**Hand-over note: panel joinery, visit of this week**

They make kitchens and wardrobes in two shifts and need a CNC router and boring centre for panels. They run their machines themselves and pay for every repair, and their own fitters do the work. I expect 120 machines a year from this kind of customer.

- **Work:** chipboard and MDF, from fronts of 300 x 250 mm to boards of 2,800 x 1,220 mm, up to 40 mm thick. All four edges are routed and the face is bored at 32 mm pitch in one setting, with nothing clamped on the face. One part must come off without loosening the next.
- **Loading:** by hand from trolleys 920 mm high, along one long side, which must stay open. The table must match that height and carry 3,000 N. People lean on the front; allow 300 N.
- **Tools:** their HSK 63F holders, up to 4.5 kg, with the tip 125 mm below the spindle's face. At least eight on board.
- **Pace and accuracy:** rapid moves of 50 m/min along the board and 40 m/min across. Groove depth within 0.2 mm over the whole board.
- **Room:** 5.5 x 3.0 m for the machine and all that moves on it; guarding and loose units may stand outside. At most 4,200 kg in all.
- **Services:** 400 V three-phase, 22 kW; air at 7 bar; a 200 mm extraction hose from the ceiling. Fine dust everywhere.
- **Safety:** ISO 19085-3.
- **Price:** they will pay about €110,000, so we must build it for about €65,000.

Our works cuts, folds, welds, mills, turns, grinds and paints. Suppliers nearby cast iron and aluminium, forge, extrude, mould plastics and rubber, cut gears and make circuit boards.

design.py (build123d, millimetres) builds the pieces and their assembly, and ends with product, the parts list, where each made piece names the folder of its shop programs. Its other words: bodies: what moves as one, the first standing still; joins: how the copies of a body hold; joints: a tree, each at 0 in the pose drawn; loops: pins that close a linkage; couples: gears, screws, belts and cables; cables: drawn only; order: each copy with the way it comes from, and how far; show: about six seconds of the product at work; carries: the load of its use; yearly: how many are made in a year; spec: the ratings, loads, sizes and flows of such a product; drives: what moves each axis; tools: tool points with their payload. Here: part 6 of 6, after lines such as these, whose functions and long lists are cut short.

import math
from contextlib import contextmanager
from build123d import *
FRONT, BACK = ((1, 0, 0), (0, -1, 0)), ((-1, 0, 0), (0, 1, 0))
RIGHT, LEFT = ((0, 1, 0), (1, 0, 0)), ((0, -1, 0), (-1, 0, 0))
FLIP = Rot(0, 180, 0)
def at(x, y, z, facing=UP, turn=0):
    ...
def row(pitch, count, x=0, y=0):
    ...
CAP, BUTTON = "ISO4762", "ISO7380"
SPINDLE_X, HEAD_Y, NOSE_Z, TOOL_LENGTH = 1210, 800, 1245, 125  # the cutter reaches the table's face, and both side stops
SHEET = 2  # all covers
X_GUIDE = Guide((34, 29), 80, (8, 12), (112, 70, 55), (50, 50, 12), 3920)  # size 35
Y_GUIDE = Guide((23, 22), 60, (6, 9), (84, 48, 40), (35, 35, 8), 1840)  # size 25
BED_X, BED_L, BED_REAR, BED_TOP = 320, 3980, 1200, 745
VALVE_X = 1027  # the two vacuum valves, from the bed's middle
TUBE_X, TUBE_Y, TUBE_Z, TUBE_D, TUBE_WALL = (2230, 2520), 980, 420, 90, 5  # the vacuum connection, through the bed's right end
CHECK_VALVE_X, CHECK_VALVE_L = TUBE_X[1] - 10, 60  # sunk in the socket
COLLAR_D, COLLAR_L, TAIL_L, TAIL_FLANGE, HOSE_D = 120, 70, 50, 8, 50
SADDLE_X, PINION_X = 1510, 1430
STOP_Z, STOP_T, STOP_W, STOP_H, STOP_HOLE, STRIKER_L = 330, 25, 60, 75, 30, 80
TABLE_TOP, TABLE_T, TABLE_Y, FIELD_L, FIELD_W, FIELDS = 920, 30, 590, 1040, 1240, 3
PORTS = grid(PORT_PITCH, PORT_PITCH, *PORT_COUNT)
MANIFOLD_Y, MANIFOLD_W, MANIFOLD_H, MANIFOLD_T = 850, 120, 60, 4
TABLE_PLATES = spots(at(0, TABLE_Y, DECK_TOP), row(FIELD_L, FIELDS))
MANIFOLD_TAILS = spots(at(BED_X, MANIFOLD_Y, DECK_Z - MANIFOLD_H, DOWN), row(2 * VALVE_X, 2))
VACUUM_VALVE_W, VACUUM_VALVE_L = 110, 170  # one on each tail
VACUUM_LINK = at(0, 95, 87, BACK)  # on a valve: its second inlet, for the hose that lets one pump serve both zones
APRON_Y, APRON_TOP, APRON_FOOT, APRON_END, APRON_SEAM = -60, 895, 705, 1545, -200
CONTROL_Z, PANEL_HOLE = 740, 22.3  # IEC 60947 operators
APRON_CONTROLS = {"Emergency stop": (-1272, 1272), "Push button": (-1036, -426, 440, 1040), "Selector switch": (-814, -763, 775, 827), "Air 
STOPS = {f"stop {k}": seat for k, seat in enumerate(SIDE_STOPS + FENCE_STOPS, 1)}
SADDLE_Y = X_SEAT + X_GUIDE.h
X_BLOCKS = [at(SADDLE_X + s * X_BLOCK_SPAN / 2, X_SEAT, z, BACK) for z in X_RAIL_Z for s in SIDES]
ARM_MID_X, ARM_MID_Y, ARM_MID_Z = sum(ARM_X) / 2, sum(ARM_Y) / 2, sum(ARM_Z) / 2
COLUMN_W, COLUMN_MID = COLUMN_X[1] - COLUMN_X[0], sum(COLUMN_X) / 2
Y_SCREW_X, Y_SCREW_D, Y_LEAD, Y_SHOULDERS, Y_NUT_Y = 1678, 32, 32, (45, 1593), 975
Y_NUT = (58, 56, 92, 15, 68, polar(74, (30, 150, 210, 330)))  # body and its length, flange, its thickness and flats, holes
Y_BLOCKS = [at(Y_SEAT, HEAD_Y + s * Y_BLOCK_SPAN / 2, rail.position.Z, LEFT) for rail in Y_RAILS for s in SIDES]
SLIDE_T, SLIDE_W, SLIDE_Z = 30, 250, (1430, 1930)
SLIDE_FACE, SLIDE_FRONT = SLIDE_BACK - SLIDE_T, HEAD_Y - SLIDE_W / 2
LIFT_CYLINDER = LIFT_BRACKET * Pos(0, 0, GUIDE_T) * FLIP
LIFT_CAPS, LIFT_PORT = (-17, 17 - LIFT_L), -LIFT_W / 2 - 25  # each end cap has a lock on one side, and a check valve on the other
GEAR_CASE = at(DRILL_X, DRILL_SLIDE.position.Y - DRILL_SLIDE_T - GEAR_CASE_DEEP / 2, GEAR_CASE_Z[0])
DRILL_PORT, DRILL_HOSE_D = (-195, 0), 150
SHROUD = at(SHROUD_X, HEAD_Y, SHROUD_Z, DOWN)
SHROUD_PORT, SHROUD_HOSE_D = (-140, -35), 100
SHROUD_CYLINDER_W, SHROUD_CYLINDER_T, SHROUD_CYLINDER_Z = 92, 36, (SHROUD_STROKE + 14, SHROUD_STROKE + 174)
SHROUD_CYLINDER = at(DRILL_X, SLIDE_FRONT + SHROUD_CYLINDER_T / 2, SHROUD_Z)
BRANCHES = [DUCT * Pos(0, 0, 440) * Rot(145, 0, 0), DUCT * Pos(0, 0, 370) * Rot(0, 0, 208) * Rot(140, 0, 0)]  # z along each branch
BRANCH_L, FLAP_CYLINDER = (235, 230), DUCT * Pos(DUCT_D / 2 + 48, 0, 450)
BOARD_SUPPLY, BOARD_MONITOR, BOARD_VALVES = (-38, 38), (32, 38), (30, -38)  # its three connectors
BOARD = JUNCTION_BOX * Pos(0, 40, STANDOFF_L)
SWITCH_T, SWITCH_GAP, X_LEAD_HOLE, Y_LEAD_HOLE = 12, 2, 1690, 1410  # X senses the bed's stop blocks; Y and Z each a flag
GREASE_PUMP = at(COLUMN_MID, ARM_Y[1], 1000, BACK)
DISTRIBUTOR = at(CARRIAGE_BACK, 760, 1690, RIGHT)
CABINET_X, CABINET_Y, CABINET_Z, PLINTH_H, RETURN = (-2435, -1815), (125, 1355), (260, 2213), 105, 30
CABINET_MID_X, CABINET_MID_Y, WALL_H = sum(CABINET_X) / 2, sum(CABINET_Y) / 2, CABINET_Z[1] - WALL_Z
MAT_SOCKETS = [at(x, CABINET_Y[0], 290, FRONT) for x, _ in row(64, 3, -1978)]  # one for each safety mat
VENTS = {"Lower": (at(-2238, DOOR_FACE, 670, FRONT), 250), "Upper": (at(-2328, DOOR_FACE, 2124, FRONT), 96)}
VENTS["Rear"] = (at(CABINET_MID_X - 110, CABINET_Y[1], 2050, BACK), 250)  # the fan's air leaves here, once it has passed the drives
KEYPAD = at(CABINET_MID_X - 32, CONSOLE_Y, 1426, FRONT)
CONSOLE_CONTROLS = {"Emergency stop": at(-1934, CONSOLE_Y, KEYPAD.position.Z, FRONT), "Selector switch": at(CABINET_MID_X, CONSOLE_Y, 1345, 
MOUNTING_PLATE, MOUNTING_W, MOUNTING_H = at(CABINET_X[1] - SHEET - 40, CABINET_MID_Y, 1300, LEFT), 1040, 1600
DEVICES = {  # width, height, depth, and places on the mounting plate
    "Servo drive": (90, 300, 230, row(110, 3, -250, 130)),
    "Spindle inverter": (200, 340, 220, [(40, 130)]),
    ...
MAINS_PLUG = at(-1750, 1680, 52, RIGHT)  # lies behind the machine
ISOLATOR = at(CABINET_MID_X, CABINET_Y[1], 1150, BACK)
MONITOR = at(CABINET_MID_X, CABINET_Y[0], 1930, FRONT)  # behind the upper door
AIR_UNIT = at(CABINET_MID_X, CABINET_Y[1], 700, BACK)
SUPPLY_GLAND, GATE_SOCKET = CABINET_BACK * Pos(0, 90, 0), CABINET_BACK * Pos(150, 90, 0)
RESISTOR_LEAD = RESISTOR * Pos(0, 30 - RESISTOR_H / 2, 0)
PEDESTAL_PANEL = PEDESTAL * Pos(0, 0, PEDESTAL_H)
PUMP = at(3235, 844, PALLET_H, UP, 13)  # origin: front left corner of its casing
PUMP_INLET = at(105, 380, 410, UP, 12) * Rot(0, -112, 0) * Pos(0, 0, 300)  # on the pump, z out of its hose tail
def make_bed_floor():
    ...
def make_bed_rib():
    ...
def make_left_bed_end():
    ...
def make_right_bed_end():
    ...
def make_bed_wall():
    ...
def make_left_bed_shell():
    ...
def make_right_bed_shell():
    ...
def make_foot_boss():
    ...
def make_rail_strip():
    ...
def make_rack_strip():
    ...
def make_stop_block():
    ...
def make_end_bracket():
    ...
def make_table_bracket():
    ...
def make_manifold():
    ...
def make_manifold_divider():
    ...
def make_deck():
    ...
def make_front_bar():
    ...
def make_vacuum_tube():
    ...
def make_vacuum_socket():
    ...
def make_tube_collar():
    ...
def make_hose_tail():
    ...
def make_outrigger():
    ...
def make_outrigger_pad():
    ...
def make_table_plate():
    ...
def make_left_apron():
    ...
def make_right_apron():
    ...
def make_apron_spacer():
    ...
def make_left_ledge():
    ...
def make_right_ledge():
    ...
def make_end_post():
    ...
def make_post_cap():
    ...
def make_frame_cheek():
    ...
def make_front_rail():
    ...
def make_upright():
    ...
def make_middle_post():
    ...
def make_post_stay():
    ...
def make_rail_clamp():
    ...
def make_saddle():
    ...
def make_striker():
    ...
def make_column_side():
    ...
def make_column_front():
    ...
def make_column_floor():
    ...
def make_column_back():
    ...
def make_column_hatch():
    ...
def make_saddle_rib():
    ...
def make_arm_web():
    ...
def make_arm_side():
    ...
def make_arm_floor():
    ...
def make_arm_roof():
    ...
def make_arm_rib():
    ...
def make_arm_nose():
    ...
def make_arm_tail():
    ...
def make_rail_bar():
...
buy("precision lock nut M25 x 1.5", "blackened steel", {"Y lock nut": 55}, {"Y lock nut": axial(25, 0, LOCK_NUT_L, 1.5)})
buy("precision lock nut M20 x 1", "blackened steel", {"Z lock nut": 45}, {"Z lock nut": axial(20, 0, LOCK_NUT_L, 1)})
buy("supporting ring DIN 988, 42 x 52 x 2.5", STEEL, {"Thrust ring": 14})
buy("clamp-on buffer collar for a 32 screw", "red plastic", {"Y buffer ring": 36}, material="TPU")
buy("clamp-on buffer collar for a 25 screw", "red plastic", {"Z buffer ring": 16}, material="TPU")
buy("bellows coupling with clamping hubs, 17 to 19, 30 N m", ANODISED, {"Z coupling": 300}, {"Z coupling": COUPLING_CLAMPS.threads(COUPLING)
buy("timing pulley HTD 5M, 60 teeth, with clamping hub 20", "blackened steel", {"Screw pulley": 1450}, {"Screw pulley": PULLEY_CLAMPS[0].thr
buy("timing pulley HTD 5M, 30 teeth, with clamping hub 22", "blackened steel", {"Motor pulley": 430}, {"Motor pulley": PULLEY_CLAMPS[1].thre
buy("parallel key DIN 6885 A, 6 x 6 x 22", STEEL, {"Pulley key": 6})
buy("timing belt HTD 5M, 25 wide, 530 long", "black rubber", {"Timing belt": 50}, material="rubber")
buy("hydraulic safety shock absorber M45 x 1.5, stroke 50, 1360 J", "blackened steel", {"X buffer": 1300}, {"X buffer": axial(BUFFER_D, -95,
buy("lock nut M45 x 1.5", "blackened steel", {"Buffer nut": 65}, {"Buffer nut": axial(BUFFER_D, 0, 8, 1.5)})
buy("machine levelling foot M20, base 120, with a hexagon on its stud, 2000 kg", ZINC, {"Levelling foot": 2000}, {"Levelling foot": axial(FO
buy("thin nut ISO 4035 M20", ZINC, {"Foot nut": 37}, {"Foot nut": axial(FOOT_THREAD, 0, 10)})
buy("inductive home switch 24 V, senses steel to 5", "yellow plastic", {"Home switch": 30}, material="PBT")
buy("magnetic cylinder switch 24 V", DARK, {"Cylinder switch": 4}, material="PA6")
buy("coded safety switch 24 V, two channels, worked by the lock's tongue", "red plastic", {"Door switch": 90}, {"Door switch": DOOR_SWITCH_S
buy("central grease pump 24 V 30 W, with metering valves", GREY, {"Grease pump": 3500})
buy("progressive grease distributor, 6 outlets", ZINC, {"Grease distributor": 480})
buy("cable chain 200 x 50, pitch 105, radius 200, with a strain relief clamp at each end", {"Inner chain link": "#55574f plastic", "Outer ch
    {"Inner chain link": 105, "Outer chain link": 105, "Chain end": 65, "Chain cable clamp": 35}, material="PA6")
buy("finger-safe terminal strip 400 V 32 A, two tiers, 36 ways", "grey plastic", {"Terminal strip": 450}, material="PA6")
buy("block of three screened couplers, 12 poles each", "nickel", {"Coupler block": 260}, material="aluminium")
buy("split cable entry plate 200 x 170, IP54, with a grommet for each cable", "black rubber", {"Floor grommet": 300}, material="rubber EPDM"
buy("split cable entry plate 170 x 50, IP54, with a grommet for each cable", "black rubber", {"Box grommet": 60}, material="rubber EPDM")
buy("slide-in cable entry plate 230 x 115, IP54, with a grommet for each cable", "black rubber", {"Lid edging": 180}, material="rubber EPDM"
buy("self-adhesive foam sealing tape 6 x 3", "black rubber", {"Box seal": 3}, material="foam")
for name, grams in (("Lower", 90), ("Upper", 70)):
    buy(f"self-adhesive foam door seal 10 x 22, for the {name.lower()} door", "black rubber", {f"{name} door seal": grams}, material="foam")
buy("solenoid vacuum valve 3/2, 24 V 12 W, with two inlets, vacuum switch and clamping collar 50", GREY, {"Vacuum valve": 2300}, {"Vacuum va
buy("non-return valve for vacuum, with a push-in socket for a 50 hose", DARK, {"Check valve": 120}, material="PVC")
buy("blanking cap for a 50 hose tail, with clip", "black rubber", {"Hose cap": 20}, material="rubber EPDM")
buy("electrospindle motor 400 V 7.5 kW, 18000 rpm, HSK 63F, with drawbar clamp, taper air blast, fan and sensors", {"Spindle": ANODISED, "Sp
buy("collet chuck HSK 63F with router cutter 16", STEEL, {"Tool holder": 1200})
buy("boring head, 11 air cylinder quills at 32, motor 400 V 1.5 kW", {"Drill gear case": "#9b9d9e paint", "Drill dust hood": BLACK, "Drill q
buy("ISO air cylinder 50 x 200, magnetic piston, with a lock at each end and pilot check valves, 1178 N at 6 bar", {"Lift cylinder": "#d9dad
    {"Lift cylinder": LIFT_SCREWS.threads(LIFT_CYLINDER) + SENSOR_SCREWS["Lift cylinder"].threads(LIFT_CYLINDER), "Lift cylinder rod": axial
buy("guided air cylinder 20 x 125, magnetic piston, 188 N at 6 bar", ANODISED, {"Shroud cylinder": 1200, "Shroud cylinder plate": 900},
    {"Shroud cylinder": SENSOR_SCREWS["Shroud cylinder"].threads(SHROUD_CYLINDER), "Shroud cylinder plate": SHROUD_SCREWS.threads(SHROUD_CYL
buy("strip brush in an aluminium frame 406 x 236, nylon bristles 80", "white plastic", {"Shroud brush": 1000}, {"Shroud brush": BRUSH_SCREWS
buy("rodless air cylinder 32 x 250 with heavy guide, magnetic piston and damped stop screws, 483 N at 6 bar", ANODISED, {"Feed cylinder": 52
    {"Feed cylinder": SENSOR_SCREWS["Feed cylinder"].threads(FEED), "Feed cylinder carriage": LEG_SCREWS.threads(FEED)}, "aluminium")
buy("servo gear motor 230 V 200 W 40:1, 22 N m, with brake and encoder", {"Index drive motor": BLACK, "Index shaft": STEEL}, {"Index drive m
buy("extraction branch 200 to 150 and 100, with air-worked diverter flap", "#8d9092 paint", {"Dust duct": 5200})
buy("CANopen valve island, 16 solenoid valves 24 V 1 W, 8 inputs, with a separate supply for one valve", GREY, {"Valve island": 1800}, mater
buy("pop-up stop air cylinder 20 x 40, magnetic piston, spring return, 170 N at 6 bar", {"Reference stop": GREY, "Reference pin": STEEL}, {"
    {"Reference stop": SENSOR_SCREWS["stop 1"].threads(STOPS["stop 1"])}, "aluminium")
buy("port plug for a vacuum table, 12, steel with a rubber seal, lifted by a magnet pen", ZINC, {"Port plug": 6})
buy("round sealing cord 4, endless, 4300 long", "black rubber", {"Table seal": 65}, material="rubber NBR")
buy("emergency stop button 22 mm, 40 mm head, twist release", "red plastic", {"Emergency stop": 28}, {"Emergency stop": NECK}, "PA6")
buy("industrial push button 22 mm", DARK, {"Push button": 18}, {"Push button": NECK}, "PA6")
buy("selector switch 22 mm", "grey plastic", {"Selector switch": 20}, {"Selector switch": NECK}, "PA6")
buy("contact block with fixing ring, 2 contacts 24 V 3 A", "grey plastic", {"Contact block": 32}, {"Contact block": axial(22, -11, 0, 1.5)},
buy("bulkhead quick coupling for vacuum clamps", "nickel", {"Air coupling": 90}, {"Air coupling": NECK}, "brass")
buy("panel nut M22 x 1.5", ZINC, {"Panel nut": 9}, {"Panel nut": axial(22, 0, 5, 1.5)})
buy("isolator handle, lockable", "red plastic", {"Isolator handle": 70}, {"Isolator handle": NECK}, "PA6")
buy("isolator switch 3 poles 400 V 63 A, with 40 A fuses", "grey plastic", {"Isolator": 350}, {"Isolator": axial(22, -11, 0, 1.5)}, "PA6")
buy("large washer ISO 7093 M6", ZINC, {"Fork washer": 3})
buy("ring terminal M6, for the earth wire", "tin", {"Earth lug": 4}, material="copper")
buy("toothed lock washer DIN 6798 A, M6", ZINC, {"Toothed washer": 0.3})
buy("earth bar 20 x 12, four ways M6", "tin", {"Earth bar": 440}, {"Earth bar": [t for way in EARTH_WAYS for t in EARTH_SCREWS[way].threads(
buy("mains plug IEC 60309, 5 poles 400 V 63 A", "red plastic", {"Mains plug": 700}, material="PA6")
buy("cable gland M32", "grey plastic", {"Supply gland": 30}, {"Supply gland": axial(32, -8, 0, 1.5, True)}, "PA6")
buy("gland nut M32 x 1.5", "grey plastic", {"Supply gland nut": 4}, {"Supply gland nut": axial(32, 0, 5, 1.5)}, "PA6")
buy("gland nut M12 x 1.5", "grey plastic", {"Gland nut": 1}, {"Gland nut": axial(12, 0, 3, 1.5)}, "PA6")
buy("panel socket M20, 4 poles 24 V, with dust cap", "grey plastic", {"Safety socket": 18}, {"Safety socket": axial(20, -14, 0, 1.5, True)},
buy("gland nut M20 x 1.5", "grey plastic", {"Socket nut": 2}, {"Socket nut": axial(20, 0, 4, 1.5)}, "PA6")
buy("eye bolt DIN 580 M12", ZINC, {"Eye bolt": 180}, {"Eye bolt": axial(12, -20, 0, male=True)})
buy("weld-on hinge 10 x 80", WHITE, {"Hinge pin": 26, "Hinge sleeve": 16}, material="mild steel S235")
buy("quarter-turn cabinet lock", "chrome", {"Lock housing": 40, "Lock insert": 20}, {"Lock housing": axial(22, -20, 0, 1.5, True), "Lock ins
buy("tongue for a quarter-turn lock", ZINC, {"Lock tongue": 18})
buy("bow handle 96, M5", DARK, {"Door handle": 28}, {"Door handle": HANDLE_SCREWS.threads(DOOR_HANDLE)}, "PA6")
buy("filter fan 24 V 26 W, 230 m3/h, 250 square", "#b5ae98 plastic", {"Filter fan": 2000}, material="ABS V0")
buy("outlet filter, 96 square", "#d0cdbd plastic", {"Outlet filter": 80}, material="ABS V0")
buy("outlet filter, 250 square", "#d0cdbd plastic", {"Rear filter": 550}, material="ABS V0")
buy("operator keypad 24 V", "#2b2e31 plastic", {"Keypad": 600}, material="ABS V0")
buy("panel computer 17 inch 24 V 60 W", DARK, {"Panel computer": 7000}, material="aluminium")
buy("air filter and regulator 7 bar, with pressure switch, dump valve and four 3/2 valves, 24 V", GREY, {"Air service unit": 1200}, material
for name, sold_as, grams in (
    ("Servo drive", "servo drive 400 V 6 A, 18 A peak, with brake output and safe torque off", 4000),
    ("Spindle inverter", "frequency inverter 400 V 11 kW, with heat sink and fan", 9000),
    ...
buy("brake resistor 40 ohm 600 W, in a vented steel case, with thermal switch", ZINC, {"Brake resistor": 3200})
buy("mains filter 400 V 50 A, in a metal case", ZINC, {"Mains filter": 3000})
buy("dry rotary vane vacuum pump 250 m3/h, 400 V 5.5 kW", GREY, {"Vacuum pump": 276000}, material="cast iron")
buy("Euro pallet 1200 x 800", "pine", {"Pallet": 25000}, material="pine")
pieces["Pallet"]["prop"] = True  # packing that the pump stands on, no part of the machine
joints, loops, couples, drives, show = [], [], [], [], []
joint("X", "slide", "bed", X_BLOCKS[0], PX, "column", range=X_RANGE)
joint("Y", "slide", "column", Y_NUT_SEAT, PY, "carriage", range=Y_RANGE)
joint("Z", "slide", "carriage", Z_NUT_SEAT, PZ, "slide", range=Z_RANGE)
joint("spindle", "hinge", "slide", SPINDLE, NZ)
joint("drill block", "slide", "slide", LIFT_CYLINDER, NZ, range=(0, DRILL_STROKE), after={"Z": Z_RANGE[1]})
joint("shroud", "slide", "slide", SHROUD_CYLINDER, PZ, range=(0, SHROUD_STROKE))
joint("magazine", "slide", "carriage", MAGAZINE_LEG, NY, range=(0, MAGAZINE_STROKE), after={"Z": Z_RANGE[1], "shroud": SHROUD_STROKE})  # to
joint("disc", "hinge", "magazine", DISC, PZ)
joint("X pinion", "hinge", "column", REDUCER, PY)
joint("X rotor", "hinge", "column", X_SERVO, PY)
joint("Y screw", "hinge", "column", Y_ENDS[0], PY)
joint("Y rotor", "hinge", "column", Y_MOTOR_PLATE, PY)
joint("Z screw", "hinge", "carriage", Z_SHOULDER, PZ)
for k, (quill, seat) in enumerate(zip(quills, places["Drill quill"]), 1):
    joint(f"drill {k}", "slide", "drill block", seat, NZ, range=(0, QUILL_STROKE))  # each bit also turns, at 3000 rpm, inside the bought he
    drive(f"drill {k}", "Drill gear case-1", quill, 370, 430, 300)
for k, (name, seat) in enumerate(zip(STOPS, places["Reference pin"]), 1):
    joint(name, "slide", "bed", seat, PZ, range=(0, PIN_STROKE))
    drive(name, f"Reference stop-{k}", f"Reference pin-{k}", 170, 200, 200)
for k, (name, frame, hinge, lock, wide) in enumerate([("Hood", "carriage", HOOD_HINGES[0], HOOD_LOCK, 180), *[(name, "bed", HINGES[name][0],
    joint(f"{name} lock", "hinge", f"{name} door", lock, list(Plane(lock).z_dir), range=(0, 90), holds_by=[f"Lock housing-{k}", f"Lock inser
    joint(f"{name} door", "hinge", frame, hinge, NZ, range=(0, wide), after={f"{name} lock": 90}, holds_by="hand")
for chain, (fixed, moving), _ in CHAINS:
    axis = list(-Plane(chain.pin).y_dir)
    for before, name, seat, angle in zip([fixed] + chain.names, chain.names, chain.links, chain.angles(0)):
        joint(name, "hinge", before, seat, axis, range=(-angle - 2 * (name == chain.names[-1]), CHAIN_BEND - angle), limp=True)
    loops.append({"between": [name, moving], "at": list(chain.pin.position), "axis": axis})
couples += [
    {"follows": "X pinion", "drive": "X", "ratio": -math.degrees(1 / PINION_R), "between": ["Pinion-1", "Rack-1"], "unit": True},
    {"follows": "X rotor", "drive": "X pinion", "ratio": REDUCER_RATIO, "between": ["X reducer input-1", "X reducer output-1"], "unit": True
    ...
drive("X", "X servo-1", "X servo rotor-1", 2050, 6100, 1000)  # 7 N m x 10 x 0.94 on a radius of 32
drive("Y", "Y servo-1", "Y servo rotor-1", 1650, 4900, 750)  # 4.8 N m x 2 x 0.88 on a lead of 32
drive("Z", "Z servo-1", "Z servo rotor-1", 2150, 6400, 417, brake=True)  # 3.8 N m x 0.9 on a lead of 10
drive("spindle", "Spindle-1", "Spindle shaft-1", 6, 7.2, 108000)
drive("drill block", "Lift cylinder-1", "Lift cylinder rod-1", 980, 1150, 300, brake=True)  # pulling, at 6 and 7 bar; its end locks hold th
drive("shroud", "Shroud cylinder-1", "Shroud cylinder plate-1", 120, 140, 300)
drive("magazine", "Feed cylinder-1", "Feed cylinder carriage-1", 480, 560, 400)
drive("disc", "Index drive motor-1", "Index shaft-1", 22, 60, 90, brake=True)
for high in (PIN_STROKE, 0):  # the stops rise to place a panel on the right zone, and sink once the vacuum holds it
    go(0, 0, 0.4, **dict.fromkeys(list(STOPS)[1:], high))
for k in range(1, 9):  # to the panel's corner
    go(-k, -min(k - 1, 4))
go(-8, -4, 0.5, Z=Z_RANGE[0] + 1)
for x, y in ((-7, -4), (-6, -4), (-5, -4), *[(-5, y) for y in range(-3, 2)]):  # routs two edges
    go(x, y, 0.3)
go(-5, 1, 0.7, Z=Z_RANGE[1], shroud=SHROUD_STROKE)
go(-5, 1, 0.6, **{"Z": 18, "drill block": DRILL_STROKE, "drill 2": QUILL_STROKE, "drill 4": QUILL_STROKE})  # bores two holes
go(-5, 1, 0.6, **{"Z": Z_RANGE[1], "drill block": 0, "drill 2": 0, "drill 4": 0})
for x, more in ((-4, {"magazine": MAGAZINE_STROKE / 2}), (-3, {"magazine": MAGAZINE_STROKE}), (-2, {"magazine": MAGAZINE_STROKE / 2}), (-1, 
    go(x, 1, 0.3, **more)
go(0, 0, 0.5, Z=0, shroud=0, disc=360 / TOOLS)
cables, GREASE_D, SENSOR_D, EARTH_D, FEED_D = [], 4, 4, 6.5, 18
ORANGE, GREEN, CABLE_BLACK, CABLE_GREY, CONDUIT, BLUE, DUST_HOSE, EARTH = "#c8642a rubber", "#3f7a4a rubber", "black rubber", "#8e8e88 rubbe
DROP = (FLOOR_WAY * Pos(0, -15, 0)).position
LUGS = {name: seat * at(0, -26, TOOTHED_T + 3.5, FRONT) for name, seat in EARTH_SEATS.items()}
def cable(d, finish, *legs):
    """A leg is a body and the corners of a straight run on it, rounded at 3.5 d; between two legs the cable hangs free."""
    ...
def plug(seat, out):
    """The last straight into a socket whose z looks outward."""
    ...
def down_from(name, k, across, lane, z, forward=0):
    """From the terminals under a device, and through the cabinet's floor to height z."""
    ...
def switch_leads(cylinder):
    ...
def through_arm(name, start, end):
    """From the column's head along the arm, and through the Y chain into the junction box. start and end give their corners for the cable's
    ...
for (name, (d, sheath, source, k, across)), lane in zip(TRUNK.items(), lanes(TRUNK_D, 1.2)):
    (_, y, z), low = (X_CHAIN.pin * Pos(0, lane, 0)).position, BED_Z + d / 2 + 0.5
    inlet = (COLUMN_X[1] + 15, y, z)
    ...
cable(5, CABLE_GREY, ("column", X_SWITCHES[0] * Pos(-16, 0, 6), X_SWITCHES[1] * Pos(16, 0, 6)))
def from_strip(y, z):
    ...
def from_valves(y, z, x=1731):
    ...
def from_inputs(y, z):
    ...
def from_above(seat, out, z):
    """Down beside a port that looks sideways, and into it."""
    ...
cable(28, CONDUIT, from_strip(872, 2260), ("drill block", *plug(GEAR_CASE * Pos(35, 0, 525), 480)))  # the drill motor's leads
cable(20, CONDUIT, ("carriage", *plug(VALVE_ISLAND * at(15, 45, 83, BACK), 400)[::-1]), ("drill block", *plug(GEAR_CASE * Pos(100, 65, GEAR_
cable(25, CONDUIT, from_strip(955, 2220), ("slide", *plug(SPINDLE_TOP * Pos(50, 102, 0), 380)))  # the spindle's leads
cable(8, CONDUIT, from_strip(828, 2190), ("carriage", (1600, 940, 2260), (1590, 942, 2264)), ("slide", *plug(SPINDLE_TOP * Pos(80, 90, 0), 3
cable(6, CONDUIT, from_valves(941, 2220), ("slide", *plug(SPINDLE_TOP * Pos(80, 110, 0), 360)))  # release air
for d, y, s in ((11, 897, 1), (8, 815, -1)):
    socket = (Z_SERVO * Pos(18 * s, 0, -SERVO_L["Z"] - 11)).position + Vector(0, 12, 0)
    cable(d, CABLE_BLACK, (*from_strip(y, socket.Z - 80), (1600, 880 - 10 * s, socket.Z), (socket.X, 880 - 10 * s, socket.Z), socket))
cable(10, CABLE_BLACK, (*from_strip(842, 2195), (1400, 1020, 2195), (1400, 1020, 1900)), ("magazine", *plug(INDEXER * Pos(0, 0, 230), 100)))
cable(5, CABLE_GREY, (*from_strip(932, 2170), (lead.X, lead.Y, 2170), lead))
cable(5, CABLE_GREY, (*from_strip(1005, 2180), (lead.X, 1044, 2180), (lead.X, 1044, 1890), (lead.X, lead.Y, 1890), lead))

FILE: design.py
for k in range(2):  # a tube to each side of a piston, and a lead to the switch at each end
    cable(6, CONDUIT, from_valves(850 + 8 * k, 2200), ("slide", *from_above(LIFT_CYLINDER * at(LIFT_PORT, 0, LIFT_CAPS[k], LEFT), 35 - 10 * k, 2400)))
    cable(SENSOR_D, CABLE_GREY, from_inputs(850 + 8 * k, 2200), ("slide", *from_above(switch_leads("Lift cylinder")[k], 30 - 10 * k, 2400)))
    cable(6, BLUE, (*from_valves(808 + 8 * k, 2185), (1680, 680 + 8 * k, 2185), (1560, 670 + 8 * k, 2215)), ("slide", *plug(SHROUD_CYLINDER * Pos(10 * k, 0, SHROUD_CYLINDER_Z[1]), 560)))
    lead = switch_leads("Shroud cylinder")[k]
    cable(SENSOR_D, CABLE_GREY, (*from_inputs(834 + 8 * k, 2200), (1680, 690 + 8 * k, 2200), (1560, 680 + 8 * k, 2235)), ("slide", *plug(lead, 2160 - lead.position.Z)))
    cable(6, BLUE, (*from_valves(965 + 8 * k, 2170), (1560, 965 + 8 * k, 2170), (1560, 965 + 8 * k, ARM_MID_Z + 55)))
    cable(SENSOR_D, CABLE_GREY, (*from_inputs(965 + 8 * k, 2182), *from_above(switch_leads("Feed cylinder")[k], 215 - 195 * k, 2182)))
cable(EARTH_D, EARTH, (*from_strip(920, 2170), *plug(LUGS["carriage"], 2170 - LUGS["carriage"].position.Z)))
cable(EARTH_D, EARTH, from_strip(910, 2200), ("slide", *plug(LUGS["slide"], 400)))
cable(6, CONDUIT, (*from_valves(925, 2300), (1420, 930, 2420), *plug(FLAP_CYLINDER * at(18, 0, -25, RIGHT), 70)))
for d, (x, y) in ((8, BOARD_SUPPLY), (7, BOARD_MONITOR)):
    cable(d, CABLE_GREY, ("carriage", BOARD * Pos(x, 60, 7), BOARD * Pos(x, y + 4, 7)))
cable(7, CABLE_GREY, ("carriage", *plug(BOARD * at(BOARD_VALVES[0], BOARD_VALVES[1] - 4, 7, FRONT), 43)[::-1]))
DUST_ENDS = [branch * Pos(0, 0, length) for branch, length in zip(BRANCHES, BRANCH_L)]
cable(DRILL_HOSE_D, DUST_HOSE, ("carriage", *plug(DUST_ENDS[0], 5)[::-1]), ("drill block", *plug(GEAR_CASE * Pos(*DRILL_PORT, 260), 380)))
cable(SHROUD_HOSE_D, DUST_HOSE, ("carriage", *plug(DUST_ENDS[1], 5)[::-1]), ("carriage", (1050, 985, 2040), (1051, 984, 2030)), ("shroud", *plug(SHROUD * Pos(*SHROUD_PORT, -40) * FLIP, 100)))

# ---- grease
for k, block in enumerate(X_BLOCKS):
    x, _, z = block.position
    side, face = X_LEAD_HOLE + 5 * (k - 1.5), SADDLE_Y - 4
    end = x + math.copysign(X_GUIDE.block_l / 2, SADDLE_X - x)
    cable(GREASE_D, CONDUIT, ("column", GREASE_PUMP * Pos(5 * (k - 1.5), 6, 0), GREASE_PUMP * Pos(5 * (k - 1.5), 6, -100), (COLUMN_MID, 1540, 530), (side, 1540, 530), (side, 1540, STOP_Z + 39), (side, face, STOP_Z + 39), (side, face, z), (end, face, z)))
inlet, outlet = ((DISTRIBUTOR * Pos(x, 20, 10)).position for x in (-15, -30))
cable(GREASE_D, CONDUIT, *through_arm("grease", lambda x: ("column", GREASE_PUMP * Pos(0, -6, 0), GREASE_PUMP * Pos(0, -6, -100), (x, 1365, 1150)), lambda x, top: [(x, 845, top), (1700, 845, top), (1700, 845, 2160), (inlet.X, inlet.Y, 2160), inlet]))
NIPPLES = [(block.position.Y + math.copysign(Y_GUIDE.block_l / 2, HEAD_Y - block.position.Y), block.position.Z) for block in Y_BLOCKS] + [(Y_NUT_Y - Y_NUT[1], ARM_MID_Z)]
for k, (y, z) in enumerate(NIPPLES):
    start = (DISTRIBUTOR * Pos(10 * k - 20, -20, 7)).position
    cable(GREASE_D, CONDUIT, ("carriage", start, (start.X, start.Y, z), (start.X, y, z)))
cable(GREASE_D, CONDUIT, ("carriage", outlet, (outlet.X, outlet.Y, 2200)), ("slide", *plug(at(SLIDE_FACE + 6, 715, SLIDE_Z[1]), 420)))  # the branches to the Z blocks and nut are left off

# ---- vacuum; the pump's hose and lead are drawn plugged in
cable(HOSE_D, CABLE_BLACK, ("bed", (TUBE_X[0] - TAIL_L, TUBE_Y, TUBE_Z), (2050, TUBE_Y, TUBE_Z), (BED_X + VALVE_X, MANIFOLD_Y, 360), MANIFOLD_TAILS[1] * Pos(0, 0, VACUUM_VALVE_L)))  # through the last rib's hole
cable(HOSE_D, CABLE_BLACK, ("bed", *plug(MANIFOLD_TAILS[0] * VACUUM_LINK, 195)[::-1], *plug(MANIFOLD_TAILS[1] * VACUUM_LINK, 195)))
for k, coupling in enumerate(APRON_CONTROLS["Air coupling"]):
    side, y, z = MANIFOLD_TAILS[k > 0].position.X - VACUUM_VALVE_W / 2, 520 + 20 * k, 766
    cable(8, CONDUIT, ("bed", (coupling, APRON_Y + 13, CONTROL_Z), (coupling, 300, CONTROL_Z), (coupling, 420, z), (coupling, y, z), (side - 60, y, z), (side - 60, y + 310, z), (side, y + 310, z)))
cable(HOSE_D, CABLE_GREY, ("bed", *plug(PUMP * PUMP_INLET, 5)[::-1]), ("bed", (TUBE_X[1] + 40, TUBE_Y, TUBE_Z), (CHECK_VALVE_X, TUBE_Y, TUBE_Z)))
pump_box = (PUMP * Pos(820, 575, 225)).position
cable(12, CABLE_BLACK, ("bed", *down_from("Contactor", 3, 0, -30, 6.5, 40), (-1900, 730, 6.5), (2750, 730, 6.5), (2750, pump_box.Y + 170, 6.5), (pump_box.X - 40, pump_box.Y + 170, 6.5), (pump_box.X - 40, pump_box.Y + 170, pump_box.Z), pump_box))


# ---- stop buttons and push buttons: the stop loop ends on the safety relay, and the buttons' cores go on from there to the control
def under_table(name, across, lane, y, z):
    """From a device, round the bed's left end and in over the sill."""
    return "bed", *down_from(name, 0, across, lane, 150, 40), (-1760 + across, y, 150), (-1760 + across, y, z), (-1560, y, z)


APRON_BLOCKS = [at(x, APRON_Y + SHEET + 45, CONTROL_Z, BACK) for x in sorted(x for kind, xs in APRON_CONTROLS.items() if kind != "Air coupling" for x in xs)]
cable(9, CABLE_GREY, (*under_table("Safety relay", -19, 10, 280, 480), (APRON_BLOCKS[0].position.X, 110, 640), *plug(APRON_BLOCKS[0], 123)))
for a, b in zip(APRON_BLOCKS, APRON_BLOCKS[1:]):
    cable(6, CABLE_GREY, ("bed", *plug(a * Pos(0, -8, 0), 30)[::-1], *plug(b * Pos(0, -8, 0), 30)))
cable(7, CABLE_BLACK, ("bed", *down_from("Safety relay", 0, -9, 25, 4, 40), (PEDESTAL_GLAND.position.X, -80, 4), (PEDESTAL_GLAND.position.X, -80, 919), *plug(PEDESTAL_GLAND * Pos(0, 0, -100), 147), *plug(PEDESTAL_PANEL * Pos(0, 8, -45) * FLIP, 53)))
for a, b in zip(row(55, 2, -27.5), row(55, 2, 27.5)):
    cable(3, CABLE_GREY, ("bed", *plug(PEDESTAL_PANEL * Pos(*a, -45) * FLIP, 20)[::-1], *plug(PEDESTAL_PANEL * Pos(*b, -45) * FLIP, 20)))

# ---- vacuum valves, air unit and reference stops
for k, tail in enumerate(MANIFOLD_TAILS):
    coil = tail * at(0.75 * VACUUM_VALVE_W, 25, 100, BACK)
    cable(6, CABLE_GREY, (*under_table("Numerical control", 10 - 20 * k, 50 - 10 * k, 310 + 10 * k, 600), (coil.position.X, 310 + 10 * k, 600), *plug(coil, 100)))
cable(6, CABLE_GREY, ("bed", *down_from("Numerical control", 0, -30, 80, 150, 40), AIR_UNIT * Pos(120, -550, 38), AIR_UNIT * Pos(120, 10, 38), AIR_UNIT * Pos(60, 10, 38)))


def from_below(port, y, z):
    """From behind the front bar, and up into a port under a stop."""
    return (port.position.X, y, z), (port.position.X, port.position.Y, z), port


def to_stop(name, side):
    return from_below(STOPS[name] * Pos(15 * side, 0, 22), 70, 738)


def to_switch(name):
    return from_below(switch_leads(name)[0], 90, 720)


STOP_ZONES = (("stop 1", "stop 3", "stop 4"), ("stop 2", "stop 5", "stop 6"))  # a side stop and two front stops
for k, name in enumerate(name for zone in STOP_ZONES for name in zone[:2]):
    y, ends = 230 + 8 * k, to_stop(name, -1)
    cable(6, BLUE, ("bed", *[AIR_UNIT * Pos(x, high, 12 + 8 * k) for x, high in ((-60, -15), (-130, -15), (-130, -550))], (-1720, y, 150), (-1720, y, 520), (ends[0][0], y, 520), *ends))
for k, zone in enumerate(STOP_ZONES):
    cable(6, BLUE, ("bed", *to_stop(zone[1], 1)[::-1], *to_stop(zone[2], -1)))
    cable(SENSOR_D, CABLE_GREY, (*under_table("Numerical control", 20 + 10 * k, 60 + 10 * k, 265 + 7 * k, 560), (to_switch(zone[0])[0][0], 265 + 7 * k, 560), *to_switch(zone[0])))
    for a, b in zip(zone, zone[1:]):
        cable(SENSOR_D, CABLE_GREY, ("bed", *to_switch(a)[::-1], *to_switch(b)))


# ---- in the cabinet
def terminal(name, k=0, end=-1, across=0):
    """The terminal well at a device's lower (-1) or upper end."""
    _, h, deep, points = DEVICES[name]
    return MOUNTING_PLATE * Pos(points[k][0] + across, points[k][1] + end * (h / 2 - 10), deep - 22)


def wire(d, finish, a, *ends):
    """Runs out from a terminal, across the cabinet in front of the devices, and in to another."""
    plane = MOUNTING_PLATE.position.X - 310
    for b in ends:
        first, last = (plug(seat, seat.position.X - plane if Plane(seat).z_dir.X < -0.5 else 90) for seat in (a, b))
        cable(d, finish, ("bed", *first[::-1], *last))


cable(22, CABLE_BLACK, ("bed", MAINS_PLUG, (CABINET_MID_X, *tuple(MAINS_PLUG.position)[1:]), SUPPLY_GLAND * Pos(0, 0, MAINS_PLUG.position.Y - CABINET_Y[1]), SUPPLY_GLAND * Pos(0, 0, -86), ISOLATOR * Pos(0, -40, -80)))
wire(FEED_D, CABLE_BLACK, ISOLATOR * Pos(0, 0, -92) * FLIP, terminal("Mains filter"))
wire(FEED_D, CABLE_BLACK, terminal("Mains filter", end=1), *[terminal("Circuit breaker", k, 1) for k in (0, 3, 4)])
wire(FEED_D, CABLE_BLACK, terminal("Circuit breaker", 0), terminal("Contactor", 0, 1))
wire(FEED_D, CABLE_BLACK, terminal("Contactor", 0), terminal("Contactor", 1))
wire(FEED_D, CABLE_BLACK, terminal("Contactor", 1, 1), *[terminal("Circuit breaker", k, 1) for k in (1, 2, 5, 6)])
for k, (d, load) in enumerate(((10, terminal("Contactor", 2, 1)), (8, terminal("Index drive", end=1)), (12, terminal("Contactor", 3, 1)), (8, terminal("Power supply"))), 1):
    wire(d, CABLE_BLACK, terminal("Circuit breaker", k), load)
wire(13, CABLE_BLACK, terminal("Circuit breaker", 5), *[terminal("Servo drive", k, 1) for k in range(3)])
wire(16, CABLE_BLACK, terminal("Circuit breaker", 6), terminal("Spindle inverter", end=1))
wire(10, CABLE_BLACK, terminal("Spindle inverter", end=1, across=-60), RESISTOR_LEAD * FLIP)
wire(8, CABLE_BLACK, terminal("Spindle inverter"), terminal("Standstill monitor", end=1))
wire(6, BLUE, terminal("Power supply", end=1), terminal("Numerical control", end=1), terminal("Safety relay", end=1), terminal("Mat controller", end=1), terminal("Standstill monitor", end=1, across=12), MONITOR * Pos(-100, 0, -70) * FLIP)
wire(5, BLUE, terminal("Safety relay"), terminal("Contactor", 0, 1, 14), terminal("Contactor", 1, 1, 14), terminal("Numerical control", across=-100), terminal("Mat controller", end=1, across=20), terminal("Standstill monitor"),
     CONSOLE_CONTROLS["Emergency stop"] * Pos(0, 0, -47) * FLIP)
wire(5, BLUE, terminal("Mat controller"), *[seat * Pos(0, 0, -14) * FLIP for seat in (*MAT_SOCKETS, GATE_SOCKET)])
wire(6, GREEN, terminal("Numerical control"), *[terminal(name, k, 1, 15) for name, k in (("Servo drive", 0), ("Servo drive", 1), ("Servo drive", 2), ("Spindle inverter", 0), ("Index drive", 0), ("Contactor", 2), ("Contactor", 3))], MONITOR * Pos(-140, 0, -70) * FLIP, KEYPAD * Pos(-60, 0, -30) * FLIP, CONSOLE_CONTROLS["Selector switch"] * Pos(0, 0, -47) * FLIP)
cable(6, BLUE, ("bed", *plug(terminal("Power supply", across=25), 280)[::-1], (-2350, 420, 700)), ("Lower door", *plug(VENTS["Lower"][0] * Pos(-70, 0, -90) * FLIP, 40)))
cable(EARTH_D, EARTH, ("bed", *plug(terminal("Mains filter", across=-25), 50)[::-1], LUGS["filter"] * Pos(0, 160, 50), *plug(LUGS["filter"], 50)))
cable(EARTH_D, EARTH, ("bed", *plug(LUGS["to bed"], 70)[::-1], (DROP.X + 85, DROP.Y - 40, 450), (DROP.X + 85, DROP.Y - 40, 120), (-1780, 950, 120), (-1760, 950, 226), *plug(LUGS["bed"], 60)))


def copies(name, piece):
    return [seat * piece for seat in places[name]]


if __name__ == "__main__":
    assembly = Compound(children=[
        *copies("Bed floor", make_bed_floor()),  # Bed floor
        *copies("Foot boss", make_foot_boss()),  # Foot boss
        *copies("Bed rib", make_bed_rib()),  # Bed rib
        *copies("Left bed end", make_left_bed_end()),  # Left bed end
        *copies("Right bed end", make_right_bed_end()),  # Right bed end
        *copies("Outrigger", make_outrigger()),  # Outrigger
        *copies("Outrigger pad", make_outrigger_pad()),  # Outrigger pad
        *copies("Bed wall", make_bed_wall()),  # Bed wall
        *copies("Left bed shell", make_left_bed_shell()),  # Left bed shell
        *copies("Right bed shell", make_right_bed_shell()),  # Right bed shell
        *copies("Rail strip", make_rail_strip()),  # Rail strip
        *copies("Rack strip", make_rack_strip()),  # Rack strip
        *copies("Stop block", make_stop_block()),  # Stop block
        *copies("End bracket", make_end_bracket()),  # End bracket
        *copies("Table bracket", make_table_bracket()),  # Table bracket
        *copies("Manifold", make_manifold()),  # Manifold
        *copies("Hose tail", make_hose_tail()),  # Hose tail
        *copies("Manifold divider", make_manifold_divider()),  # Manifold divider
        *copies("Deck", make_deck()),  # Deck
        *copies("Front bar", make_front_bar()),  # Front bar
        *copies("Vacuum tube", make_vacuum_tube()),  # Vacuum tube
        *copies("Tube collar", make_tube_collar()),  # Tube collar
        *copies("Vacuum socket", make_vacuum_socket()),  # Vacuum socket
        *copies("Post stay", make_post_stay()),  # Post stay
        *copies("Middle post", make_middle_post()),  # Middle post
        *copies("Levelling foot", make_levelling_foot()),  # Levelling foot
        *copies("Foot nut", make_foot_nut()),  # Foot nut
        *copies("Check valve", make_check_valve()),  # Check valve
        *copies("Vacuum valve", make_vacuum_valve()),  # Vacuum valve
        *copies("Hose cap", make_hose_cap()),  # Hose cap
        *copies("Table plate", make_table_plate()),  # Table plate
        *copies("Table seal", make_table_seal()),  # Table seal
        *copies("Screw seal", make_screw_seal()),  # Screw seal
        *copies("Stop seal", make_stop_seal()),  # Stop seal
        *copies("Port plug", make_port_plug()),  # Port plug
        *copies("Reference stop", make_reference_stop()),  # Reference stop
        *copies("Reference pin", make_reference_pin()),  # Reference pin
        *copies("Cylinder switch", make_cylinder_switch()),  # Cylinder switch
        *copies("Dowel", dowel("Dowel")),  # Dowel
        *copies("X rail", make_x_rail()),  # X rail
        *copies("X block", make_x_block()),  # X block

        *copies("Rack", make_rack()),  # Rack
        *copies("X buffer", make_x_buffer()),  # X buffer
        *copies("Buffer nut", make_buffer_nut()),  # Buffer nut
        *copies("Saddle", make_saddle()),  # Saddle
        *copies("Column side", make_column_side()),  # Column side
        *copies("Saddle rib", make_saddle_rib()),  # Saddle rib
        *copies("Column floor", make_column_floor()),  # Column floor
        *copies("Column front", make_column_front()),  # Column front
        *copies("Column back", make_column_back()),  # Column back
        *copies("Chain bracket", make_chain_bracket()),  # Chain bracket
        *copies("Arm web", make_arm_web()),  # Arm web
        *copies("Arm floor", make_arm_floor()),  # Arm floor
        *copies("Arm rib", make_arm_rib()),  # Arm rib
        *copies("Arm roof", make_arm_roof()),  # Arm roof
        *copies("Arm side", make_arm_side()),  # Arm side
        *copies("Arm nose", make_arm_nose()),  # Arm nose
        *copies("Arm tail", make_arm_tail()),  # Arm tail
        *copies("Rail bar", make_rail_bar()),  # Rail bar
        *copies("Bearing pad", make_bearing_pad()),  # Bearing pad
        *copies("Lifting lug", make_lifting_lug()),  # Lifting lug
        *copies("Home switch", make_home_switch()),  # Home switch
        *copies("Pinion guard", make_pinion_guard()),  # Pinion guard
        *copies("Striker", make_striker()),  # Striker
        *copies("Toothed washer", make_toothed_washer()),  # Toothed washer
        *copies("Earth lug", make_earth_lug()),  # Earth lug
        *copies("Column hatch", make_column_hatch()),  # Column hatch
        *copies("Grease pump", make_grease_pump()),  # Grease pump
        *copies("X reducer", make_x_reducer()),  # X reducer
        *copies("X reducer output", make_x_reducer_output()),  # X reducer output
        *copies("X reducer input", make_x_reducer_input()),  # X reducer input
        *copies("Pinion", make_pinion()),  # Pinion
        *copies("X drive plate", make_x_drive_plate()),  # X drive plate
        *copies("X servo", make_x_servo()),  # X servo
        *copies("X servo rotor", make_x_servo_rotor()),  # X servo rotor
        *copies("Long dowel", dowel("Long dowel")),  # Long dowel
        *copies("Y rail", make_y_rail()),  # Y rail
        *copies("Y block", make_y_block()),  # Y block
        *copies("Arm cap", make_arm_cap()),  # Arm cap
        *copies("Y ball screw", make_y_ball_screw()),  # Y ball screw
        *copies("Y ball nut", make_y_ball_nut()),  # Y ball nut
        *copies("Y nut housing", make_y_nut_housing()),  # Y nut housing
        *copies("Y flag", make_y_flag()),  # Y flag
        *copies("Y buffer ring", make_y_buffer_ring()),  # Y buffer ring
        *copies("Y bearing block", make_y_bearing_block()),  # Y bearing block
        *copies("Y bearing inner", make_y_bearing_inner()),  # Y bearing inner
        *copies("Y bearing outer", make_y_bearing_outer()),  # Y bearing outer
        *copies("Y spacer", make_y_spacer()),  # Y spacer
        *copies("Y lock nut", make_y_lock_nut()),  # Y lock nut
        *copies("Thrust ring", make_thrust_ring()),  # Thrust ring
        *copies("Bearing cover", make_bearing_cover()),  # Bearing cover
        *copies("Pulley key", make_pulley_key()),  # Pulley key
        *copies("Y servo", make_y_servo()),  # Y servo
        *copies("Y servo rotor", make_y_servo_rotor()),  # Y servo rotor
        *copies("Motor pulley", make_motor_pulley()),  # Motor pulley
        *copies("Y motor plate", make_y_motor_plate()),  # Y motor plate
        *copies("Belt shield", make_belt_shield()),  # Belt shield
        *copies("Screw pulley", make_screw_pulley()),  # Screw pulley
        *copies("Timing belt", make_timing_belt()),  # Timing belt
        *copies("Belt guard", make_belt_guard()),  # Belt guard
        *copies("Z cheek", make_z_cheek()),  # Z cheek
        *copies("Small dowel", dowel("Small dowel")),  # Small dowel
        *copies("Carriage", make_carriage()),  # Carriage
        *copies("Grease distributor", make_grease_distributor()),  # Grease distributor
        *copies("Hood stay", make_hood_stay()),  # Hood stay
        *copies("Z rail", make_z_rail()),  # Z rail
        *copies("Z block", make_z_block()),  # Z block
        *copies("Z ball screw", make_z_ball_screw()),  # Z ball screw
        *copies("Z ball nut", make_z_ball_nut()),  # Z ball nut
        *copies("Z nut housing", make_z_nut_housing()),  # Z nut housing
        *copies("Z buffer ring", make_z_buffer_ring()),  # Z buffer ring
        *copies("Z top plate", make_z_top_plate()),  # Z top plate
        *copies("Z bearing inner", make_z_bearing_inner()),  # Z bearing inner
        *copies("Z bearing outer", make_z_bearing_outer()),  # Z bearing outer
        *copies("Z spacer", make_z_spacer()),  # Z spacer
        *copies("Z lock nut", make_z_lock_nut()),  # Z lock nut
        *copies("Z bearing cap", make_z_bearing_cap()),  # Z bearing cap
        *copies("Motor stool", make_motor_stool()),  # Motor stool
        *copies("Z foot plate", make_z_foot_plate()),  # Z foot plate
        *copies("Floating bearing inner", make_floating_bearing_inner()),  # Floating bearing inner
        *copies("Floating bearing outer", make_floating_bearing_outer()),  # Floating bearing outer
        *copies("Z coupling", make_z_coupling()),  # Z coupling
        *copies("Z servo", make_z_servo()),  # Z servo
        *copies("Z servo rotor", make_z_servo_rotor()),  # Z servo rotor
        *copies("Z slide", make_z_slide()),  # Z slide
        *copies("Z flag", make_z_flag()),  # Z flag
        *copies("Spindle cheek", make_spindle_cheek()),  # Spindle cheek
        *copies("Spindle", make_spindle()),  # Spindle
        *copies("Spindle shaft", make_spindle_shaft()),  # Spindle shaft
        *copies("Drill guide plate", make_drill_guide_plate()),  # Drill guide plate
        *copies("Shroud cylinder", make_shroud_cylinder()),  # Shroud cylinder
        *copies("Shroud cylinder plate", make_shroud_cylinder_plate()),  # Shroud cylinder plate
        *copies("Drill rail", make_drill_rail()),  # Drill rail
        *copies("Shroud", make_shroud()),  # Shroud
        *copies("Shroud stub", make_shroud_stub()),  # Shroud stub
        *copies("Shroud brush", make_shroud_brush()),  # Shroud brush
        *copies("Tool holder", make_tool_holder()),  # Tool holder
        *copies("Drill rail block", make_drill_rail_block()),  # Drill rail block
        *copies("Drill slide", make_drill_slide()),  # Drill slide
        *copies("Drill quill", make_drill_quill()),  # Drill quill
        *copies("Drill gear case", make_drill_gear_case()),  # Drill gear case
        *copies("Drill dust hood", make_drill_dust_hood()),  # Drill dust hood
        *copies("Lift cylinder", make_lift_cylinder()),  # Lift cylinder
        *copies("Lift cylinder rod", make_lift_cylinder_rod()),  # Lift cylinder rod
        *copies("Lift bracket", make_lift_bracket()),  # Lift bracket
        *copies("Magazine beam", make_magazine_beam()),  # Magazine beam
        *copies("Feed cylinder", make_feed_cylinder()),  # Feed cylinder
        *copies("Feed cylinder carriage", make_feed_cylinder_carriage()),  # Feed cylinder carriage
        *copies("Magazine leg", make_magazine_leg()),  # Magazine leg
        *copies("Magazine shelf", make_magazine_shelf()),  # Magazine shelf
        *copies("Index drive motor", make_index_drive_motor()),  # Index drive motor
        *copies("Index shaft", make_index_shaft()),  # Index shaft
        *copies("Magazine hub", make_magazine_hub()),  # Magazine hub
        *copies("Magazine disc", make_magazine_disc()),  # Magazine disc
        *copies("Tool fork", make_tool_fork()),  # Tool fork
        *copies("Fork washer", make_fork_washer()),  # Fork washer
        *copies("Junction box", make_junction_box()),  # Junction box
        *copies("Clinch nut", make_clinch_nut()),  # Clinch nut
        *copies("Box grommet", make_box_grommet()),  # Box grommet
        *copies("Junction box side", make_junction_box_side()),  # Junction box side
        *copies("Board standoff", make_board_standoff()),  # Board standoff
        *copies("Box seal", make_box_seal()),  # Box seal
        *copies("Valve island", make_valve_island()),  # Valve island
        *copies("Output board", make_output_board()),  # Output board
        *copies("Terminal strip", make_terminal_strip()),  # Terminal strip
        *copies("Coupler block", make_coupler_block()),  # Coupler block
        *copies("Box lid", make_box_lid()),  # Box lid
        *copies("Lid edging", make_lid_edging()),  # Lid edging
        *copies("Duct bracket", make_duct_bracket()),  # Duct bracket
        *copies("Dust duct", make_dust_duct()),  # Dust duct
        *copies("Rear hood", make_rear_hood()),  # Rear hood
        *copies("Rear skirt frame", make_rear_skirt_frame()),  # Rear skirt frame
        *copies("Hood roof", make_hood_roof()),  # Hood roof
        *copies("Hinge pin", make_hinge_pin()),  # Hinge pin
        *copies("Door switch", make_door_switch()),  # Door switch
        *copies("Rear left curtain", make_rear_left_curtain()),  # Rear left curtain
        *copies("Rear right curtain", make_rear_right_curtain()),  # Rear right curtain
        *copies("Rear left inner curtain", make_rear_left_inner_curtain()),  # Rear left inner curtain
        *copies("Rear right inner curtain", make_rear_right_inner_curtain()),  # Rear right inner curtain
        *copies("Rear curtain clamp", make_rear_curtain_clamp()),  # Rear curtain clamp
        *copies("Front hood", make_front_hood()),  # Front hood
        *copies("Front skirt frame", make_front_skirt_frame()),  # Front skirt frame
        *copies("Front left curtain", make_front_left_curtain()),  # Front left curtain
        *copies("Front right curtain", make_front_right_curtain()),  # Front right curtain
        *copies("Front left inner curtain", make_front_left_inner_curtain()),  # Front left inner curtain
        *copies("Front right inner curtain", make_front_right_inner_curtain()),  # Front right inner curtain
        *copies("Front curtain clamp", make_front_curtain_clamp()),  # Front curtain clamp
        *copies("Front pane", make_front_pane()),  # Front pane
        *copies("Pane nut", make_pane_nut()),  # Pane nut
        *copies("Facet pane", make_facet_pane()),  # Facet pane
        *copies("Top band", make_top_band()),  # Top band
        *copies("Hood door", make_hood_door()),  # Hood door
        *copies("Hinge sleeve", make_hinge_sleeve()),  # Hinge sleeve
        *copies("Lock housing", make_lock_housing()),  # Lock housing
        *copies("Lock insert", make_lock_insert()),  # Lock insert
        *copies("Panel nut", make_panel_nut()),  # Panel nut
        *copies("Lock tongue", make_lock_tongue()),  # Lock tongue
        *copies("Chain end", make_chain_end()),  # Chain end
        *copies("Chain cable clamp", make_chain_cable_clamp()),  # Chain cable clamp
        *copies("Inner chain link", make_inner_chain_link()),  # Inner chain link
        *copies("Outer chain link", make_outer_chain_link()),  # Outer chain link
        *copies("Front rail", make_front_rail()),  # Front rail
        *copies("Upright", make_upright()),  # Upright
        *copies("Frame cheek", make_frame_cheek()),  # Frame cheek
        *copies("End post", make_end_post()),  # End post
        *copies("Post cap", make_post_cap()),  # Post cap
        *copies("Left ledge", make_left_ledge()),  # Left ledge
        *copies("Right ledge", make_right_ledge()),  # Right ledge
        *copies("Rail clamp", make_rail_clamp()),  # Rail clamp
        *copies("Apron spacer", make_apron_spacer()),  # Apron spacer
        *copies("Left apron", make_left_apron()),  # Left apron
        *copies("Emergency stop", make_emergency_stop()),  # Emergency stop
        *copies("Contact block", make_contact_block()),  # Contact block
        *copies("Push button", make_push_button()),  # Push button
        *copies("Selector switch", make_selector_switch()),  # Selector switch
        *copies("Air coupling", make_air_coupling()),  # Air coupling
        *copies("Right apron", make_right_apron()),  # Right apron
        *copies("Plinth", make_plinth()),  # Plinth
        *copies("Right cabinet side", make_right_cabinet_side()),  # Right cabinet side
        *copies("Floor grommet", make_floor_grommet()),  # Floor grommet
        *copies("Mounting plate", make_mounting_plate()),  # Mounting plate
        *copies("Earth nut", make_earth_nut()),  # Earth nut
        *copies("Left cabinet side", make_left_cabinet_side()),  # Left cabinet side
        *copies("Cabinet front", make_cabinet_front()),  # Cabinet front
        *copies("Cabinet back", make_cabinet_back()),  # Cabinet back
        *copies("Cabinet roof", make_cabinet_roof()),  # Cabinet roof
        *copies("Roof hook", make_roof_hook()),  # Roof hook
        *copies("Keyboard shelf", make_keyboard_shelf()),  # Keyboard shelf
        *copies("Console", make_console()),  # Console
        *copies("Eye bolt", make_eye_bolt()),  # Eye bolt
        *copies("Eye nut", make_eye_nut()),  # Eye nut
        *copies("Safety socket", make_safety_socket()),  # Safety socket
        *copies("Socket nut", make_socket_nut()),  # Socket nut
        *copies("Servo drive", device("Servo drive")),  # Servo drive
        *copies("Spindle inverter", device("Spindle inverter")),  # Spindle inverter
        *copies("Index drive", device("Index drive")),  # Index drive
        *copies("Numerical control", device("Numerical control")),  # Numerical control
        *copies("Power supply", device("Power supply")),  # Power supply
        *copies("Safety relay", device("Safety relay")),  # Safety relay
        *copies("Mat controller", device("Mat controller")),  # Mat controller
        *copies("Standstill monitor", device("Standstill monitor")),  # Standstill monitor
        *copies("Circuit breaker", device("Circuit breaker")),  # Circuit breaker
        *copies("Contactor", device("Contactor")),  # Contactor
        *copies("Mains filter", device("Mains filter")),  # Mains filter
        *copies("Earth bar", make_earth_bar()),  # Earth bar
        *copies("Keypad", make_keypad()),  # Keypad
        *copies("Panel computer", make_panel_computer()),  # Panel computer
        *copies("Air service unit", make_air_service_unit()),  # Air service unit
        *copies("Brake resistor", make_brake_resistor()),  # Brake resistor
        *copies("Rear filter", make_rear_filter()),  # Rear filter
        *copies("Isolator handle", make_isolator_handle()),  # Isolator handle
        *copies("Isolator", make_isolator()),  # Isolator
        *copies("Supply gland", make_supply_gland()),  # Supply gland
        *copies("Supply gland nut", make_supply_gland_nut()),  # Supply gland nut
        *copies("Lower door", make_lower_door()),  # Lower door

        *copies("Filter fan", make_filter_fan()),  # Filter fan
        *copies("Lower door seal", make_lower_door_seal()),  # Lower door seal
        *copies("Upper door", make_upper_door()),  # Upper door
        *copies("Outlet filter", make_outlet_filter()),  # Outlet filter
        *copies("Upper door seal", make_upper_door_seal()),  # Upper door seal
        *copies("Door handle", make_door_handle()),  # Door handle
        *copies("Service panel", make_service_panel()),  # Service panel
        *copies("Pedestal half", make_pedestal_half()),  # Pedestal half
        *copies("Pedestal floor", make_pedestal_floor()),  # Pedestal floor
        *copies("Pedestal rim", make_pedestal_rim()),  # Pedestal rim
        *copies("Pedestal base", make_pedestal_base()),  # Pedestal base
        *copies("Pedestal panel", make_pedestal_panel()),  # Pedestal panel
        *copies("Pedestal gland", make_pedestal_gland()),  # Pedestal gland
        *copies("Gland nut", make_gland_nut()),  # Gland nut
        *copies("Mains plug", make_mains_plug()),  # Mains plug
        *copies("Pallet", make_pallet()),  # Pallet
        *copies("Vacuum pump", make_vacuum_pump()),  # Vacuum pump
        *copies("Cap screw M3x6", screw(CAP, 3, 6)),  # Cap screw M3x6
        *copies("Cap screw M3x10", screw(CAP, 3, 10)),  # Cap screw M3x10
        *copies("Cap screw M4x10", screw(CAP, 4, 10)),  # Cap screw M4x10
        *copies("Cap screw M4x16", screw(CAP, 4, 16)),  # Cap screw M4x16
        *copies("Cap screw M5x10", screw(CAP, 5, 10)),  # Cap screw M5x10
        *copies("Cap screw M5x12", screw(CAP, 5, 12)),  # Cap screw M5x12
        *copies("Cap screw M5x16", screw(CAP, 5, 16)),  # Cap screw M5x16
        *copies("Cap screw M5x20", screw(CAP, 5, 20)),  # Cap screw M5x20
        *copies("Cap screw M5x35", screw(CAP, 5, 35)),  # Cap screw M5x35
        *copies("Cap screw M6x12", screw(CAP, 6, 12)),  # Cap screw M6x12
        *copies("Cap screw M6x16", screw(CAP, 6, 16)),  # Cap screw M6x16
        *copies("Cap screw M6x20", screw(CAP, 6, 20)),  # Cap screw M6x20
        *copies("Cap screw M6x25", screw(CAP, 6, 25)),  # Cap screw M6x25
        *copies("Cap screw M6x30", screw(CAP, 6, 30)),  # Cap screw M6x30
        *copies("Cap screw M6x40", screw(CAP, 6, 40)),  # Cap screw M6x40
        *copies("Cap screw M8x12", screw(CAP, 8, 12)),  # Cap screw M8x12
        *copies("Cap screw M8x16", screw(CAP, 8, 16)),  # Cap screw M8x16
        *copies("Cap screw M8x20", screw(CAP, 8, 20)),  # Cap screw M8x20
        *copies("Cap screw M8x25", screw(CAP, 8, 25)),  # Cap screw M8x25
        *copies("Cap screw M8x30", screw(CAP, 8, 30)),  # Cap screw M8x30
        *copies("Cap screw M8x35", screw(CAP, 8, 35)),  # Cap screw M8x35
        *copies("Cap screw M8x40", screw(CAP, 8, 40)),  # Cap screw M8x40
        *copies("Cap screw M8x45", screw(CAP, 8, 45)),  # Cap screw M8x45
        *copies("Cap screw M8x50", screw(CAP, 8, 50)),  # Cap screw M8x50
        *copies("Cap screw M8x80", screw(CAP, 8, 80)),  # Cap screw M8x80
        *copies("Cap screw M10x35", screw(CAP, 10, 35)),  # Cap screw M10x35
        *copies("Cap screw M10x45", screw(CAP, 10, 45)),  # Cap screw M10x45
        *copies("Cap screw M10x70", screw(CAP, 10, 70)),  # Cap screw M10x70
        *copies("Button screw M5x8", screw(BUTTON, 5, 8)),  # Button screw M5x8
        *copies("Button screw M5x10", screw(BUTTON, 5, 10)),  # Button screw M5x10
        *copies("Button screw M5x12", screw(BUTTON, 5, 12)),  # Button screw M5x12
        *copies("Button screw M5x16", screw(BUTTON, 5, 16)),  # Button screw M5x16
        *copies("Button screw M6x10", screw(BUTTON, 6, 10)),  # Button screw M6x10
        *copies("Button screw M6x12", screw(BUTTON, 6, 12)),  # Button screw M6x12
        *copies("Button screw M6x16", screw(BUTTON, 6, 16)),  # Button screw M6x16
        *copies("Button screw M6x60", screw(BUTTON, 6, 60)),  # Button screw M6x60
        *copies("Button screw M8x20", screw(BUTTON, 8, 20)),  # Button screw M8x20
    ])

product = {
    "name": "Cantilever CNC router and boring centre",
    "yearly": 120,
    "pieces": pieces,
    "bodies": bodies,
    "joins": joins,
    "joints": joints,
    "couples": couples,
    "drives": drives,
    "tools": [{"on": "Spindle shaft-1", "at": [SPINDLE_X, HEAD_Y, NOSE_Z - TOOL_LENGTH], "payload_kg": 4.5}],
    "loops": loops,
    "cables": cables,
    "order": order,
    "show": show,
    "carries": [{"on": ["Table plate-1", "Table plate-2", "Table plate-3"], "newtons": 3000}],
    "spec": {"grams": 3700000, "volts": 400, "watts": 22000,
             "flows": [{"of": "air", "bar": 0.8, "in": list((tail * Pos(0, 0, VACUUM_VALVE_L - 2)).position), "out": list((plate * Pos(*PORTS[-1], TABLE_T - 2)).position), "bore": 6}
                       for tail, plate in zip(MANIFOLD_TAILS, TABLE_PLATES[::2])]},  # the vacuum of each zone, to an open port in the table's face
}
